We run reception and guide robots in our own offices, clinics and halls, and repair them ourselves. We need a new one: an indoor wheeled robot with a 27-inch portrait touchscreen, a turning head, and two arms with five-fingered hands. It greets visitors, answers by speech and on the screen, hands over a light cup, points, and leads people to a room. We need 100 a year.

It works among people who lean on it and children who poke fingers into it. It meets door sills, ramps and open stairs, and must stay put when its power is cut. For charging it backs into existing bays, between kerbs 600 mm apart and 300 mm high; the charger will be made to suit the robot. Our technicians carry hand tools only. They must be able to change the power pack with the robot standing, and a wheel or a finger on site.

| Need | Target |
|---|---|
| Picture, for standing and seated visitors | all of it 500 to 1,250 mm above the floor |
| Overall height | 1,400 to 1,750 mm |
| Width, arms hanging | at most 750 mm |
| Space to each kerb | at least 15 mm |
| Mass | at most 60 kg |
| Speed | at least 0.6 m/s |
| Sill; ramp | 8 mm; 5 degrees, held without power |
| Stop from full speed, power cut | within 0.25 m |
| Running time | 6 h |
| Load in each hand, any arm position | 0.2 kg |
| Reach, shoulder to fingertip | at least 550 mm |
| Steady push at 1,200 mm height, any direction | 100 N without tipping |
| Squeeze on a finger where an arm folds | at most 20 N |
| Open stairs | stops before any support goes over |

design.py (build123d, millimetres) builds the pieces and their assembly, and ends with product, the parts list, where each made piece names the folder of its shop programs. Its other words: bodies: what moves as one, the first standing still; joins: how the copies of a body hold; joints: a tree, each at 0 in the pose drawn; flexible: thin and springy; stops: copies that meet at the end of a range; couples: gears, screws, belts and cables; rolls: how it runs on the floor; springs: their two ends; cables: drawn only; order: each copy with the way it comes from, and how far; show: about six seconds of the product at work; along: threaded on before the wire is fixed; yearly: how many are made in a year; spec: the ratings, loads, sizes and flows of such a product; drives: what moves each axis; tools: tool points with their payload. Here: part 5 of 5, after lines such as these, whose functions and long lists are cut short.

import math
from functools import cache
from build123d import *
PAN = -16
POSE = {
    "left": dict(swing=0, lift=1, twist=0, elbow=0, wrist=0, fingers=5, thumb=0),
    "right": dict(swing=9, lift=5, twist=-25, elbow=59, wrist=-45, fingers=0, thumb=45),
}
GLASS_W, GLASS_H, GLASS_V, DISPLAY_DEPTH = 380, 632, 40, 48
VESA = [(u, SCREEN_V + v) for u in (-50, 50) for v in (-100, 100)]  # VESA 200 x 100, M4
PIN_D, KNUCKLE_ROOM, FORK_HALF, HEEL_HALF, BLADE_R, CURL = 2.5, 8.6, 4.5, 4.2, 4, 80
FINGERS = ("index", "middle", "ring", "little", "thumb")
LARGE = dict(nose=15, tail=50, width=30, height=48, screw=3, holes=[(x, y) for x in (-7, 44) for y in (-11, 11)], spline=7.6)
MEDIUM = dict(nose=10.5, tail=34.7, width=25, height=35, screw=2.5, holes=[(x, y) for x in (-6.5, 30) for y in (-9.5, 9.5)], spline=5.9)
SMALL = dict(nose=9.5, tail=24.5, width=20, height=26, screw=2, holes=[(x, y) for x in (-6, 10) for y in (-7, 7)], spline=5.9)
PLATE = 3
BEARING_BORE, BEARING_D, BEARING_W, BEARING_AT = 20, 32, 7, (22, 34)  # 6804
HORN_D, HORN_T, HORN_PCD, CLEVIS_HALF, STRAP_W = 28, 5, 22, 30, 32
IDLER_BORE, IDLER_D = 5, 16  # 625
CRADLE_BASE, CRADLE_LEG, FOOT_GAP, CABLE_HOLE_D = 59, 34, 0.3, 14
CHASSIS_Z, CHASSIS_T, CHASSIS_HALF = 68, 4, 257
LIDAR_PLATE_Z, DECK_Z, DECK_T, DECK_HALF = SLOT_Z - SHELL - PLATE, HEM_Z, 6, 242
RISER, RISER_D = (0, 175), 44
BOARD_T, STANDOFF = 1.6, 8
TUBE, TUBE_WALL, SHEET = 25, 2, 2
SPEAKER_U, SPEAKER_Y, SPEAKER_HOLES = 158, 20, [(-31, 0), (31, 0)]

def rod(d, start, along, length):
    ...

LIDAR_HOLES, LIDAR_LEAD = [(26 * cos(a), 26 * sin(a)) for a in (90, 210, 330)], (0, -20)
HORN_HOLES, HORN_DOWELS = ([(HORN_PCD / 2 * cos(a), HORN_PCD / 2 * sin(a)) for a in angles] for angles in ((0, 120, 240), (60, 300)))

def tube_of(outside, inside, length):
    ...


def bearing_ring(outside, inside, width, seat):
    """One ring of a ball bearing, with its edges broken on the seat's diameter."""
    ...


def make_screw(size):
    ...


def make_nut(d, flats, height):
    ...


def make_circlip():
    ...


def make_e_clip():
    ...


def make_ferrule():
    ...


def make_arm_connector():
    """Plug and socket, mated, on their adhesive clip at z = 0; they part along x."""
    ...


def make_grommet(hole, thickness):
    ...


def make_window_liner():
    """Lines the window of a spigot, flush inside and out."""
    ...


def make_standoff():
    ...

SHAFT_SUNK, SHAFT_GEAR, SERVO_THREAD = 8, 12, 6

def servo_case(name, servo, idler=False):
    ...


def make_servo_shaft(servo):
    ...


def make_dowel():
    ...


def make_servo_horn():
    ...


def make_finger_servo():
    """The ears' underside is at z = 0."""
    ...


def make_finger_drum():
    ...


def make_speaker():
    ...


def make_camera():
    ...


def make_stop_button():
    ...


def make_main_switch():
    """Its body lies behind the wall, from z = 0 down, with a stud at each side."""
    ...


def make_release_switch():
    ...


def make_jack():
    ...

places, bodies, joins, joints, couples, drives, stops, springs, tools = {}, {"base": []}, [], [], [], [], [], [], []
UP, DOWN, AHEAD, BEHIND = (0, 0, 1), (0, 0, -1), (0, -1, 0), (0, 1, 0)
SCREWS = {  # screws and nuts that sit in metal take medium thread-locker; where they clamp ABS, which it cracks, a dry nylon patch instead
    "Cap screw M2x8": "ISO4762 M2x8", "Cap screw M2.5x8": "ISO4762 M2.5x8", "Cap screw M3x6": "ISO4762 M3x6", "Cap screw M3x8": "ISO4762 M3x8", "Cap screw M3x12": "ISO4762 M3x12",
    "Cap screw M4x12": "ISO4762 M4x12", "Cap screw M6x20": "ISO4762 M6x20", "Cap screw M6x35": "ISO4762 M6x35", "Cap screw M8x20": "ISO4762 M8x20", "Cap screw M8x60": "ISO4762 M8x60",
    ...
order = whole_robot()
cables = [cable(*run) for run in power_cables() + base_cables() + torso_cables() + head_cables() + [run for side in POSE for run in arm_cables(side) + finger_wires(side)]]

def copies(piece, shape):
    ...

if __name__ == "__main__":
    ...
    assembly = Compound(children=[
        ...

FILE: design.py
        *copies("Speaker", make_speaker()),  # Speaker
        *copies("Camera", make_camera()),  # Camera
        *copies("Stop button", make_stop_button()),  # Stop button
        *copies("Main switch", make_main_switch()),  # Main switch
        *copies("Brake release", make_release_switch()),  # Brake release
        *copies("Charge socket", make_jack()),  # Charge socket
        *copies("Swing servo", servo_case("Swing servo", LARGE)),  # Swing servo
        *copies("Swing servo shaft", make_servo_shaft(LARGE)),  # Swing servo shaft
        *copies("Lift servo", servo_case("Lift servo", LARGE, idler=True)),  # Lift servo
        *copies("Lift servo horn", make_servo_horn()),  # Lift servo horn
        *copies("Hinge servo", servo_case("Hinge servo", LARGE, idler=True)),  # Hinge servo
        *copies("Hinge servo horn", make_servo_horn()),  # Hinge servo horn
        *copies("Twist servo", servo_case("Twist servo", MEDIUM)),  # Twist servo
        *copies("Twist servo shaft", make_servo_shaft(MEDIUM)),  # Twist servo shaft
        *copies("Wrist servo", servo_case("Wrist servo", SMALL)),  # Wrist servo
        *copies("Wrist servo shaft", make_servo_shaft(SMALL)),  # Wrist servo shaft
        *copies("Finger servo", make_finger_servo()),  # Finger servo
        *copies("Finger servo drum", make_finger_drum()),  # Finger servo drum
        *copies("Bearing 6804 outer", bearing_ring(BEARING_D, 24.3, BEARING_W, BEARING_D)),  # Bearing 6804 outer
        *copies("Bearing 6804 inner", bearing_ring(23.8, BEARING_BORE, BEARING_W, BEARING_BORE)),  # Bearing 6804 inner
        *copies("Bearing 625 outer", bearing_ring(IDLER_D, 9.1, HORN_T, IDLER_D)),  # Bearing 625 outer
        *copies("Bearing 625 inner", bearing_ring(8.5, IDLER_BORE, HORN_T, IDLER_BORE)),  # Bearing 625 inner
        *copies("Circlip", make_circlip()),  # Circlip
        *copies("E-clip", make_e_clip()),  # E-clip
        *copies("Ferrule", make_ferrule()),  # Ferrule
        *copies("Arm connector", make_arm_connector()),  # Arm connector
        *copies("Grommet 14", make_grommet(CABLE_HOLE_D, PLATE)),  # Grommet 14
        *copies("Grommet 44", make_grommet(RISER_D, SHEET)),  # Grommet 44
        *copies("Deck grommet", make_grommet(RISER_D, DECK_T)),  # Deck grommet
        *copies("Window liner", make_window_liner()),  # Window liner
        *copies("Pin 2.5x16", rod(PIN_D, (0, 0, 0), UP, 16)),  # Pin 2.5x16
        *copies("Pin 3x8", make_dowel()),  # Pin 3x8
        *copies("Insert M3", tube_of(4, 3, -4)),  # Insert M3
        *copies("Standoff", make_standoff()),  # Standoff
        *copies("Nut M6", make_nut(6, 10, 5.2)),  # Nut M6
        *copies("Nut M8", make_nut(8, 13, 4)),  # Nut M8
        *copies("Nut M10", make_nut(10, 16, 8.4)),  # Nut M10
        *copies("Nut M19", make_nut(19, 22, 3)),  # Nut M19
        *copies("Nut M22", make_nut(22, 27, 6)),  # Nut M22
        *copies("Cap screw M2x8", make_screw(SCREWS["Cap screw M2x8"])),  # Cap screw M2x8
        *copies("Cap screw M2.5x8", make_screw(SCREWS["Cap screw M2.5x8"])),  # Cap screw M2.5x8
        *copies("Cap screw M3x6", make_screw(SCREWS["Cap screw M3x6"])),  # Cap screw M3x6
        *copies("Cap screw M3x8", make_screw(SCREWS["Cap screw M3x8"])),  # Cap screw M3x8
        *copies("Cap screw M3x12", make_screw(SCREWS["Cap screw M3x12"])),  # Cap screw M3x12
        *copies("Cap screw M4x12", make_screw(SCREWS["Cap screw M4x12"])),  # Cap screw M4x12
        *copies("Cap screw M6x20", make_screw(SCREWS["Cap screw M6x20"])),  # Cap screw M6x20
        *copies("Cap screw M6x35", make_screw(SCREWS["Cap screw M6x35"])),  # Cap screw M6x35
        *copies("Cap screw M8x20", make_screw(SCREWS["Cap screw M8x20"])),  # Cap screw M8x20
        *copies("Cap screw M8x60", make_screw(SCREWS["Cap screw M8x60"])),  # Cap screw M8x60
        *copies("Button screw M3x8", make_screw(SCREWS["Button screw M3x8"])),  # Button screw M3x8
        *copies("Button screw M3x16", make_screw(SCREWS["Button screw M3x16"])),  # Button screw M3x16
        *copies("Button screw M4x6", make_screw(SCREWS["Button screw M4x6"])),  # Button screw M4x6
        *copies("Button screw M4x8", make_screw(SCREWS["Button screw M4x8"])),  # Button screw M4x8
        *copies("Button screw M4x10", make_screw(SCREWS["Button screw M4x10"])),  # Button screw M4x10
        *copies("Button screw M6x16", make_screw(SCREWS["Button screw M6x16"])),  # Button screw M6x16
        *copies("Tapping screw 2.2x6.5", make_screw(SCREWS["Tapping screw 2.2x6.5"])),  # Tapping screw 2.2x6.5
        *copies("Tapping screw 2.9x9.5", make_screw(SCREWS["Tapping screw 2.9x9.5"])),  # Tapping screw 2.9x9.5
        *copies("Tapping screw 3.5x19", make_screw(SCREWS["Tapping screw 3.5x19"])),  # Tapping screw 3.5x19
        *copies("Countersunk screw 3x12", make_screw(SCREWS["Countersunk screw 3x12"])),  # Countersunk screw 3x12
        *copies("Countersunk screw 3.5x16", make_screw(SCREWS["Countersunk screw 3.5x16"])),  # Countersunk screw 3.5x16
    ])


def made(folder, material, finish, **more):
    return {"folder": folder, "material": material, "finish": finish, **more}


def bought(name, finish, material, grams, threads=()):
    return {"bought": name, "finish": finish, "material": material, "grams": grams, **({"threads": list(threads)} if threads else {})}


def thread(d, start, end, pitch=None, male=False):
    return {"male": male, "d": d, "pitch": pitch or {2: 0.4, 2.5: 0.45, 3: 0.5, 4: 0.7, 6: 1, 10: 1.5}[d], "from": list(start), "to": list(end)}


def tapped(d, spots, z0, z1):
    return [thread(d, (x, y, z0), (x, y, z1)) for x, y in spots]


def servo_threads(servo, idler=False):
    return tapped(servo["screw"], servo["holes"], 0, -SERVO_THREAD) + tapped(servo["screw"], servo["holes"][2:] * idler, -servo["height"], SERVO_THREAD - servo["height"])


TEAL, GLOW = "#16b4c4", "#a8f0ff"
HUB_MOTOR = "hub motor 140 mm 24 V 100 W, 4 Nm, with encoder, spring-applied brake 2.5 Nm and rubber tyre"
CASTOR = "swivel castor 50 mm with M10 stem"
DISPLAY = "open-frame touch display 27 inch, 1920 x 1080, 12 V 30 W"
SWING_SERVO = "bus servo 12 V, 5 Nm rated, 15 Nm stall, current limit at 10 Nm, 345:1 steel gears, magnetic encoder, spline output"
LIFT_SERVO = "bus servo 12 V, 5 Nm rated, 15 Nm stall, current limit at 10 Nm, 345:1 steel gears, magnetic encoder, disc horn and idler boss, two 8 A bus sockets"
HINGE_SERVO = "bus servo 12 V, 2 Nm rated, 6 Nm stall, 280:1 steel gears, magnetic encoder, disc horn and idler boss, two 8 A bus sockets"
TWIST_SERVO = "brushless bus servo 12 V, 2 Nm rated, 6 Nm stall, 345:1 steel gears, magnetic encoder"
WRIST_SERVO = "bus servo 6 V 1 Nm, 288:1 metal gears, magnetic encoder"
FINGER_SERVO = "micro bus servo 6 V 0.4 Nm, 205:1 metal gears, magnetic encoder, winch drum"
HORN_THREADS = tapped(3, HORN_HOLES, 1 + HORN_T, 1)


def gesture(side, fingers=None, **angles):
    move = {f"{side} {name}": angle - POSE[side][name] for name, angle in angles.items()}
    if fingers is not None:
        move.update({f"{side} {finger}": fingers - POSE[side]["thumb" if finger == "thumb" else "fingers"] for finger in FINGERS})
    return move


product = {
    "name": "Reception and guide robot with a 27-inch touchscreen",
    "yearly": 100,
    "pieces": {
        "Base shell": made("base_shell", "ABS", "white paint"),
        "Skirt front": made("skirt_front", "ABS", "white paint"),
        "Skirt back": made("skirt_back", "ABS", "white paint"),
        "Service hatch": made("service_hatch", "ABS", "white paint"),
        "Chest front": made("chest_front", "ABS", "white paint"),
        "Chest back": made("chest_back", "ABS", "white paint"),
        "Skirt block A": made("skirt_block_a", "ABS", "white plastic"),
        "Skirt block B": made("skirt_block_b", "ABS", "white plastic"),
        "Waist": made("waist", "ABS", "white paint"),
        "Seam tab": made("seam_tab", "ABS", "white plastic"),
        "Screw boss": made("screw_boss", "ABS", "white plastic"),
        "Chest tab": made("chest_tab", "ABS", "white plastic"),
        "Surround block": made("surround_block", "ABS", "white plastic"),
        "Sensor wedge": made("sensor_wedge", "ABS", "black plastic"),
        "Collar": made("collar", "PA12", TEAL + " paint"),
        "Lidar tray": made("lidar_tray", "ABS", "black paint"),
        "Lidar shelf": made("lidar_shelf", "aluminium 5052-H32", "aluminium"),
        "Drive tray": made("drive_tray", "aluminium 5052-H32", "aluminium"),
        "Battery door": made("battery_door", "ABS", "white paint"),
        "Neck sleeve": made("neck_sleeve", "ABS", "white paint"),
        "Neck guard": made("neck_guard", "ABS", "white paint"),
        "Head lower": made("head_lower", "PA12", "white paint"),
        "Head upper": made("head_upper", "PA12", "white paint"),
        "Visor": made("visor", "acrylic", "black plastic"),
        "Brow window": made("brow_window", "acrylic", "black plastic"),
        "Eye ring": made("eye_ring", "acrylic", GLOW + " plastic"),
        "Pupil": made("pupil", "acrylic", "black plastic"),
        "Ear ring": made("ear_ring", "acrylic", GLOW + " plastic"),
        "Ear disc": made("ear_disc", "acrylic", "black plastic"),
        "Shoulder cap": made("shoulder_cap", "ABS", "white paint"),
        "Shoulder cover A": made("shoulder_cover_a", "ABS", "white paint"),
        "Shoulder cover B": made("shoulder_cover_b", "ABS", "white paint"),
        "Twist sleeve": made("twist_sleeve", "ABS", TEAL + " paint"),
        "Elbow cover A": made("elbow_cover_a", "ABS", "white paint"),
        "Elbow cover B": made("elbow_cover_b", "ABS", "white paint"),
        "Forearm cover": made("forearm_cover", "ABS", "white paint"),
        "Left palm": made("left_palm", "ABS", "white paint"),
        "Right palm": made("right_palm", "ABS", "white paint"),
        "Palm lid": made("palm_lid", "ABS", "white paint"),
        "Long segment": made("long_segment", "ABS", "white paint"),
        "Short segment": made("short_segment", "ABS", "white paint"),
        "Fingertip": made("fingertip", "ABS", "white paint"),
        "Servo rack": made("servo_rack", "PA12", "grey plastic"),
        "Knuckle pin": made("knuckle_pin", "stainless steel 304", "stainless steel"),
        "Knuckle spring": {**made("knuckle_spring", "stainless spring steel 301", "stainless steel"), "flexible": True},
        "Curled knuckle spring": {**made("curled_knuckle_spring", "stainless spring steel 301", "stainless steel"), "flexible": True},
        "Bearing housing": made("bearing_housing", "aluminium 6061-T6", "aluminium"),
        "Beam housing": made("beam_housing", "aluminium 6061-T6", "aluminium"),
        "Swing shaft": made("swing_shaft", "steel C45", "blackened steel"),
        "Spigot": made("spigot", "aluminium 7075-T6", "aluminium"),
        "Idler cup": made("idler_cup", "aluminium 6061-T6", "aluminium"),
        "Servo cradle": made("servo_cradle", "aluminium 5052-H32", "aluminium"),
        "Shoulder cheek A": made("shoulder_cheek_a", "aluminium 5052-H32", "aluminium"),
        "Shoulder cheek B": made("shoulder_cheek_b", "aluminium 5052-H32", "aluminium"),
        "Elbow cheek": made("elbow_cheek", "aluminium 5052-H32", "aluminium"),
        "Neck cheek": made("neck_cheek", "aluminium 5052-H32", "aluminium"),
        "Chassis plate": made("chassis_plate", "mild steel S235", "black paint"),
        "Lidar plate": made("lidar_plate", "mild steel S235", "black paint"),
        "Deck": made("deck", "aluminium 5052-H32", "white paint"),
        "Chassis post": made("chassis_post", "aluminium 6061-T6", "aluminium"),
        "Guide post": made("guide_post", "hardened shaft steel", "steel"),
        "Deck spacer": made("deck_spacer", "aluminium 6061-T6", "aluminium"),
        "Wheel carrier": made("wheel_carrier", "aluminium 6061-T6", "aluminium"),
        "Wheel spring": made("wheel_spring", "spring steel", "steel"),
        "Battery strap": made("battery_strap", "mild steel S235", "black paint"),
        "Battery stop": made("battery_stop", "mild steel S235", "black paint"),
        "Dock contact": made("dock_contact", "brass C360", "nickel", threads=[thread(6, (0, 0, -12), (0, 0, -3), male=True)]),
        "Cross rail": made("cross_rail", "mild steel S235", "dark grey paint"),
        "Long rail": made("long_rail", "mild steel S235", "dark grey paint"),
        "Upright": made("upright", "mild steel S235", "dark grey paint"),
        "Crush tube": made("crush_tube", "mild steel S235", "dark grey paint"),
        "Brace": made("brace", "mild steel S235", "dark grey paint"),
        "Shoulder strut": made("shoulder_strut", "mild steel S235", "dark grey paint"),
        "Shoulder beam": made("shoulder_beam", "mild steel S235", "dark grey paint"),
        "Chest stay": made("chest_stay", "mild steel S235", "dark grey paint"),
        "Left screen bracket": made("left_screen_bracket", "mild steel S235", "dark grey paint"),
        "Right screen bracket": made("right_screen_bracket", "mild steel S235", "dark grey paint"),
        "Board panel": made("board_panel", "mild steel S235", "dark grey paint"),
        "Screen back plate": made("screen_back_plate", "aluminium 5052-H32", "white paint"),
        "Chassis board": made("chassis_board", "FR4", "green plastic"),
        "Body board": made("body_board", "FR4", "green plastic"),
        "Hand board": made("hand_board", "FR4", "green plastic"),
        "Light board": made("light_board", "FR4", "green plastic"),
        "Axle clamp": made("axle_clamp", "mild steel S235", "zinc steel"),
        "Battery rail": made("battery_rail", "acetal (POM)", "black plastic"),
        "Battery bar": made("battery_bar", "aluminium 5052-H32", "aluminium"),
        "Thumb pin": made("thumb_pin", "stainless steel 304", "stainless steel"),
        "Hub motor stator": bought(HUB_MOTOR, "steel", "steel", 1430),
        "Hub motor wheel": bought(HUB_MOTOR, "black rubber", "aluminium", 1100),
        "Guide bush": bought("sealed linear ball bushing LM12LUU, 12 x 21 x 57", "steel", "steel", 80),
        "Castor stem": bought(CASTOR, "zinc steel", "steel", 55, [thread(10, (0, 0, CHASSIS_Z + 15), (0, 0, CHASSIS_Z), male=True)]),
        "Castor fork": bought(CASTOR, "zinc steel", "steel", 75),
        "Castor wheel": bought(CASTOR, "black rubber", "TPU", 40),
        "Battery": bought("lithium polymer battery pack 24 V 25 Ah in a hard case with pull loop, with 60 A protection board, thermistor and keyed plug", "#2a56b0 plastic", "plastic", 4500),
        "Battery pad": bought("self-adhesive foam pad 3 mm", "black rubber", "foam", 3),
        "Wheel driver": bought("two-channel hub motor driver 24 V 2 x 15 A, RS-485", "black paint", "aluminium", 430),
        "Servo converter": bought("DC-DC converter 24 V to 12 V 30 A", "aluminium", "aluminium", 300),
        "Logic converter": bought("DC-DC converter 24 V to 12 V 10 A with remote on/off", "aluminium", "aluminium", 270),
        "Fuse block": bought("fuse block 32 V 100 A with minus bar: midi main 50 A; blades logic 5 A, chassis board 2 A, charge 3 A, and on a feed of their own wheels 30 A, servos 25 A", "black plastic", "PA6", 120),
        "Stop relay": bought("changeover power relay 24 V, 60 A make and 40 A break contact, with mounting tab", "black plastic", "PA6", 45),
        "Lidar": bought("360 degree lidar sensor 25 m, 5 V 2 W, USB", "black plastic", "PC", 190, tapped(3, LIDAR_HOLES, 0, 7)),
        "Sonar pair": bought("ultrasonic sensor pair 40 kHz 5 V in push-in sleeves", "black plastic", "ABS", 14),
        "Drop sensor": bought("infrared time-of-flight drop sensor 5 V, 2 m, 3 degree beam, 100 Hz, chainable", "black plastic", "ABS", 5),
        "Dock sensor": bought("infrared dock beacon receiver and proximity sensor 5 V in a push-in sleeve", "black plastic", "ABS", 6),
        "Bumper strip": bought("self-adhesive hollow rubber safety edge 12 x 9 with 8k2 end resistor", TEAL + " rubber", "rubber", 130),
        "Display": bought(DISPLAY, "black plastic", "steel", 6200, tapped(4, VESA, -DISPLAY_DEPTH, 10 - DISPLAY_DEPTH)),
        "Display cell": bought(DISPLAY, "#2c48c8 plastic", "glass", 800),
        "Host": bought("Android host computer, quad-core 1.8 GHz, 12 V 8 W, with heat sink and audio amplifier", "green plastic", "FR4", 160),
        "Microphone array": bought("four-microphone array, USB 5 V, with rubber boots on a foam gasket", "black plastic", "FR4", 15),
        "Speaker": bought("loudspeaker 50 mm 8 ohm 5 W", "black paint", "steel", 75, tapped(3, SPEAKER_HOLES, 0, -5)),
        "Camera": bought("two-lens 2 MP camera module, USB 5 V on a 1.25 mm keyed plug", "black plastic", "FR4", 12),
        "Stop button": bought("latching emergency stop button 22 mm, two normally closed contacts, 24 V 3 A", "red plastic", "PA6", 45, [thread(22, (0, 0, -16), (0, 0, 0), 1.5, True)]),
        "Main switch": bought("rotary battery main switch 22 mm, 24 V 100 A", "red plastic", "PA6", 80, [thread(22, (0, 0, 12), (0, 0, 0), 1.5, True)]),
        "Brake release": bought("latching push switch 19 mm, two poles, 24 V 3 A", "stainless steel", "stainless steel", 30, [thread(19, (0, 0, -14), (0, 0, 0), 1, True)]),
        "Charge socket": {"bought": "JACK 5.5x2.1"},
        "Swing servo": bought(SWING_SERVO, "black paint", "aluminium", 185, servo_threads(LARGE)),
        "Swing servo shaft": bought(SWING_SERVO, "steel", "steel", 5),
        "Lift servo": bought(LIFT_SERVO, "black paint", "aluminium", 185, servo_threads(LARGE, idler=True)),
        "Lift servo horn": bought(LIFT_SERVO, "aluminium", "aluminium", 10, HORN_THREADS),
        "Hinge servo": bought(HINGE_SERVO, "black paint", "aluminium", 150, servo_threads(LARGE, idler=True)),
        "Hinge servo horn": bought(HINGE_SERVO, "aluminium", "aluminium", 10, HORN_THREADS),
        "Twist servo": bought(TWIST_SERVO, "black paint", "aluminium", 78, servo_threads(MEDIUM)),
        "Twist servo shaft": bought(TWIST_SERVO, "steel", "steel", 3),
        "Wrist servo": bought(WRIST_SERVO, "black plastic", "PA6", 21, servo_threads(SMALL)),
        "Wrist servo shaft": bought(WRIST_SERVO, "steel", "steel", 3),
        "Finger servo": bought(FINGER_SERVO, "black plastic", "PA6", 17),
        "Finger servo drum": bought(FINGER_SERVO, "aluminium", "aluminium", 2),
        "Bearing 6804 outer": {"bought": "BEARING 6804"},
        "Bearing 6804 inner": {"bought": "BEARING 6804"},
        "Bearing 625 outer": {"bought": "BEARING 625"},
        "Bearing 625 inner": {"bought": "BEARING 625"},
        "Circlip": {**bought("circlip DIN 471 20 x 1.2", "blackened steel", "spring steel", 1.3), "flexible": True},
        "E-clip": {"bought": "DIN6799 1.9"},
        "Ferrule": bought("brass end ferrule 3.5 x 6 for a 2 mm coil sheath", "brass", "brass", 0.3),
        "Arm connector": bought("three-way Nano-Fit wire-to-wire plug and socket, 8 A, latching, on an adhesive clip", "black plastic", "PA6", 2),
        "Grommet 14": bought("rubber grommet with one lip, hole 14, panel 3", "black rubber", "rubber", 0.5),
        "Grommet 44": bought("rubber grommet with one lip, hole 44, panel 2 to 3", "black rubber", "rubber", 1.5),
        "Deck grommet": bought("rubber grommet with one lip, hole 44, panel 6", "black rubber", "rubber", 2),
        "Window liner": bought("sleeve grommet cut from silicone tube 12 x 11", "black rubber", "silicone", 0.2),
        "Pin 2.5x16": {"bought": "ISO2338 2.5x16"},
        "Pin 3x8": {"bought": "ISO2338 3x8"},
        "Insert M3": {"bought": "INSERT M3x4"},
        "Standoff": bought("hexagon standoff M3 x 8, male and female", "brass", "brass", 1.6, [thread(3, (0, 0, 0), (0, 0, -4), male=True), thread(3, (0, 0, STANDOFF), (0, 0, STANDOFF - 6))]),
        "Nut M6": {"bought": "ISO4032 M6"},
        "Nut M8": {"bought": "ISO4035 M8x1"},
        "Nut M10": {"bought": "ISO4032 M10"},
        "Nut M19": bought("panel nut M19 x 1", "nickel", "brass", 3, [thread(19, (0, 0, 0), (0, 0, 3), 1)]),
        "Nut M22": bought("panel nut M22 x 1.5", "black plastic", "PA6", 3, [thread(22, (0, 0, 0), (0, 0, 6), 1.5)]),
        **{name: {"bought": size} for name, size in SCREWS.items()},
    },
    "bodies": bodies,
    "joins": joins,
    "joints": joints,
    "stops": stops,
    "couples": couples,
    "springs": springs,
    "drives": drives,
    "tools": tools,
    "rolls": {"along": list(AHEAD), "wheels": [["left wheel", "Hub motor wheel-1"], ["right wheel", "Hub motor wheel-2"], *([f"castor {k} wheel", f"Castor wheel-{k}"] for k in (1, 2, 3, 4))]},
    "cables": cables,
    "order": order,
    "show": [
        {"move": {"roll": 400, "head pan": -PAN, **gesture("right", swing=0, lift=4, twist=0, elbow=10, wrist=0, fingers=10)}, "seconds": 1.2},
        {"light": True, "move": {"head tilt": -10, **gesture("left", swing=85, lift=25, twist=-20, elbow=80, wrist=-70, fingers=0)}, "seconds": 1.2},
        {"move": {"head tilt": 12, **gesture("left", twist=35)}, "seconds": 0.6},
        {"move": {"head tilt": 0, **gesture("left", twist=-20), **gesture("right", swing=35, lift=8, elbow=55, fingers=0)}, "seconds": 0.8},
        {"move": {**gesture("left", swing=0, lift=3, twist=0, elbow=10, wrist=0, fingers=45), **gesture("right", fingers=45)}, "seconds": 1},
        {"move": {"roll": 700, "head pan": -50 - PAN, **gesture("right", swing=25, lift=60, twist=-45, elbow=25, wrist=-60, fingers=0)}, "seconds": 1.4},
    ],
    "spec": {
        "grams": 57000,
        "size": [None, None, 1565],
        "volts": 24,
        "watts": 75,  # in mixed use
        "run_hours": 6,
    },
}
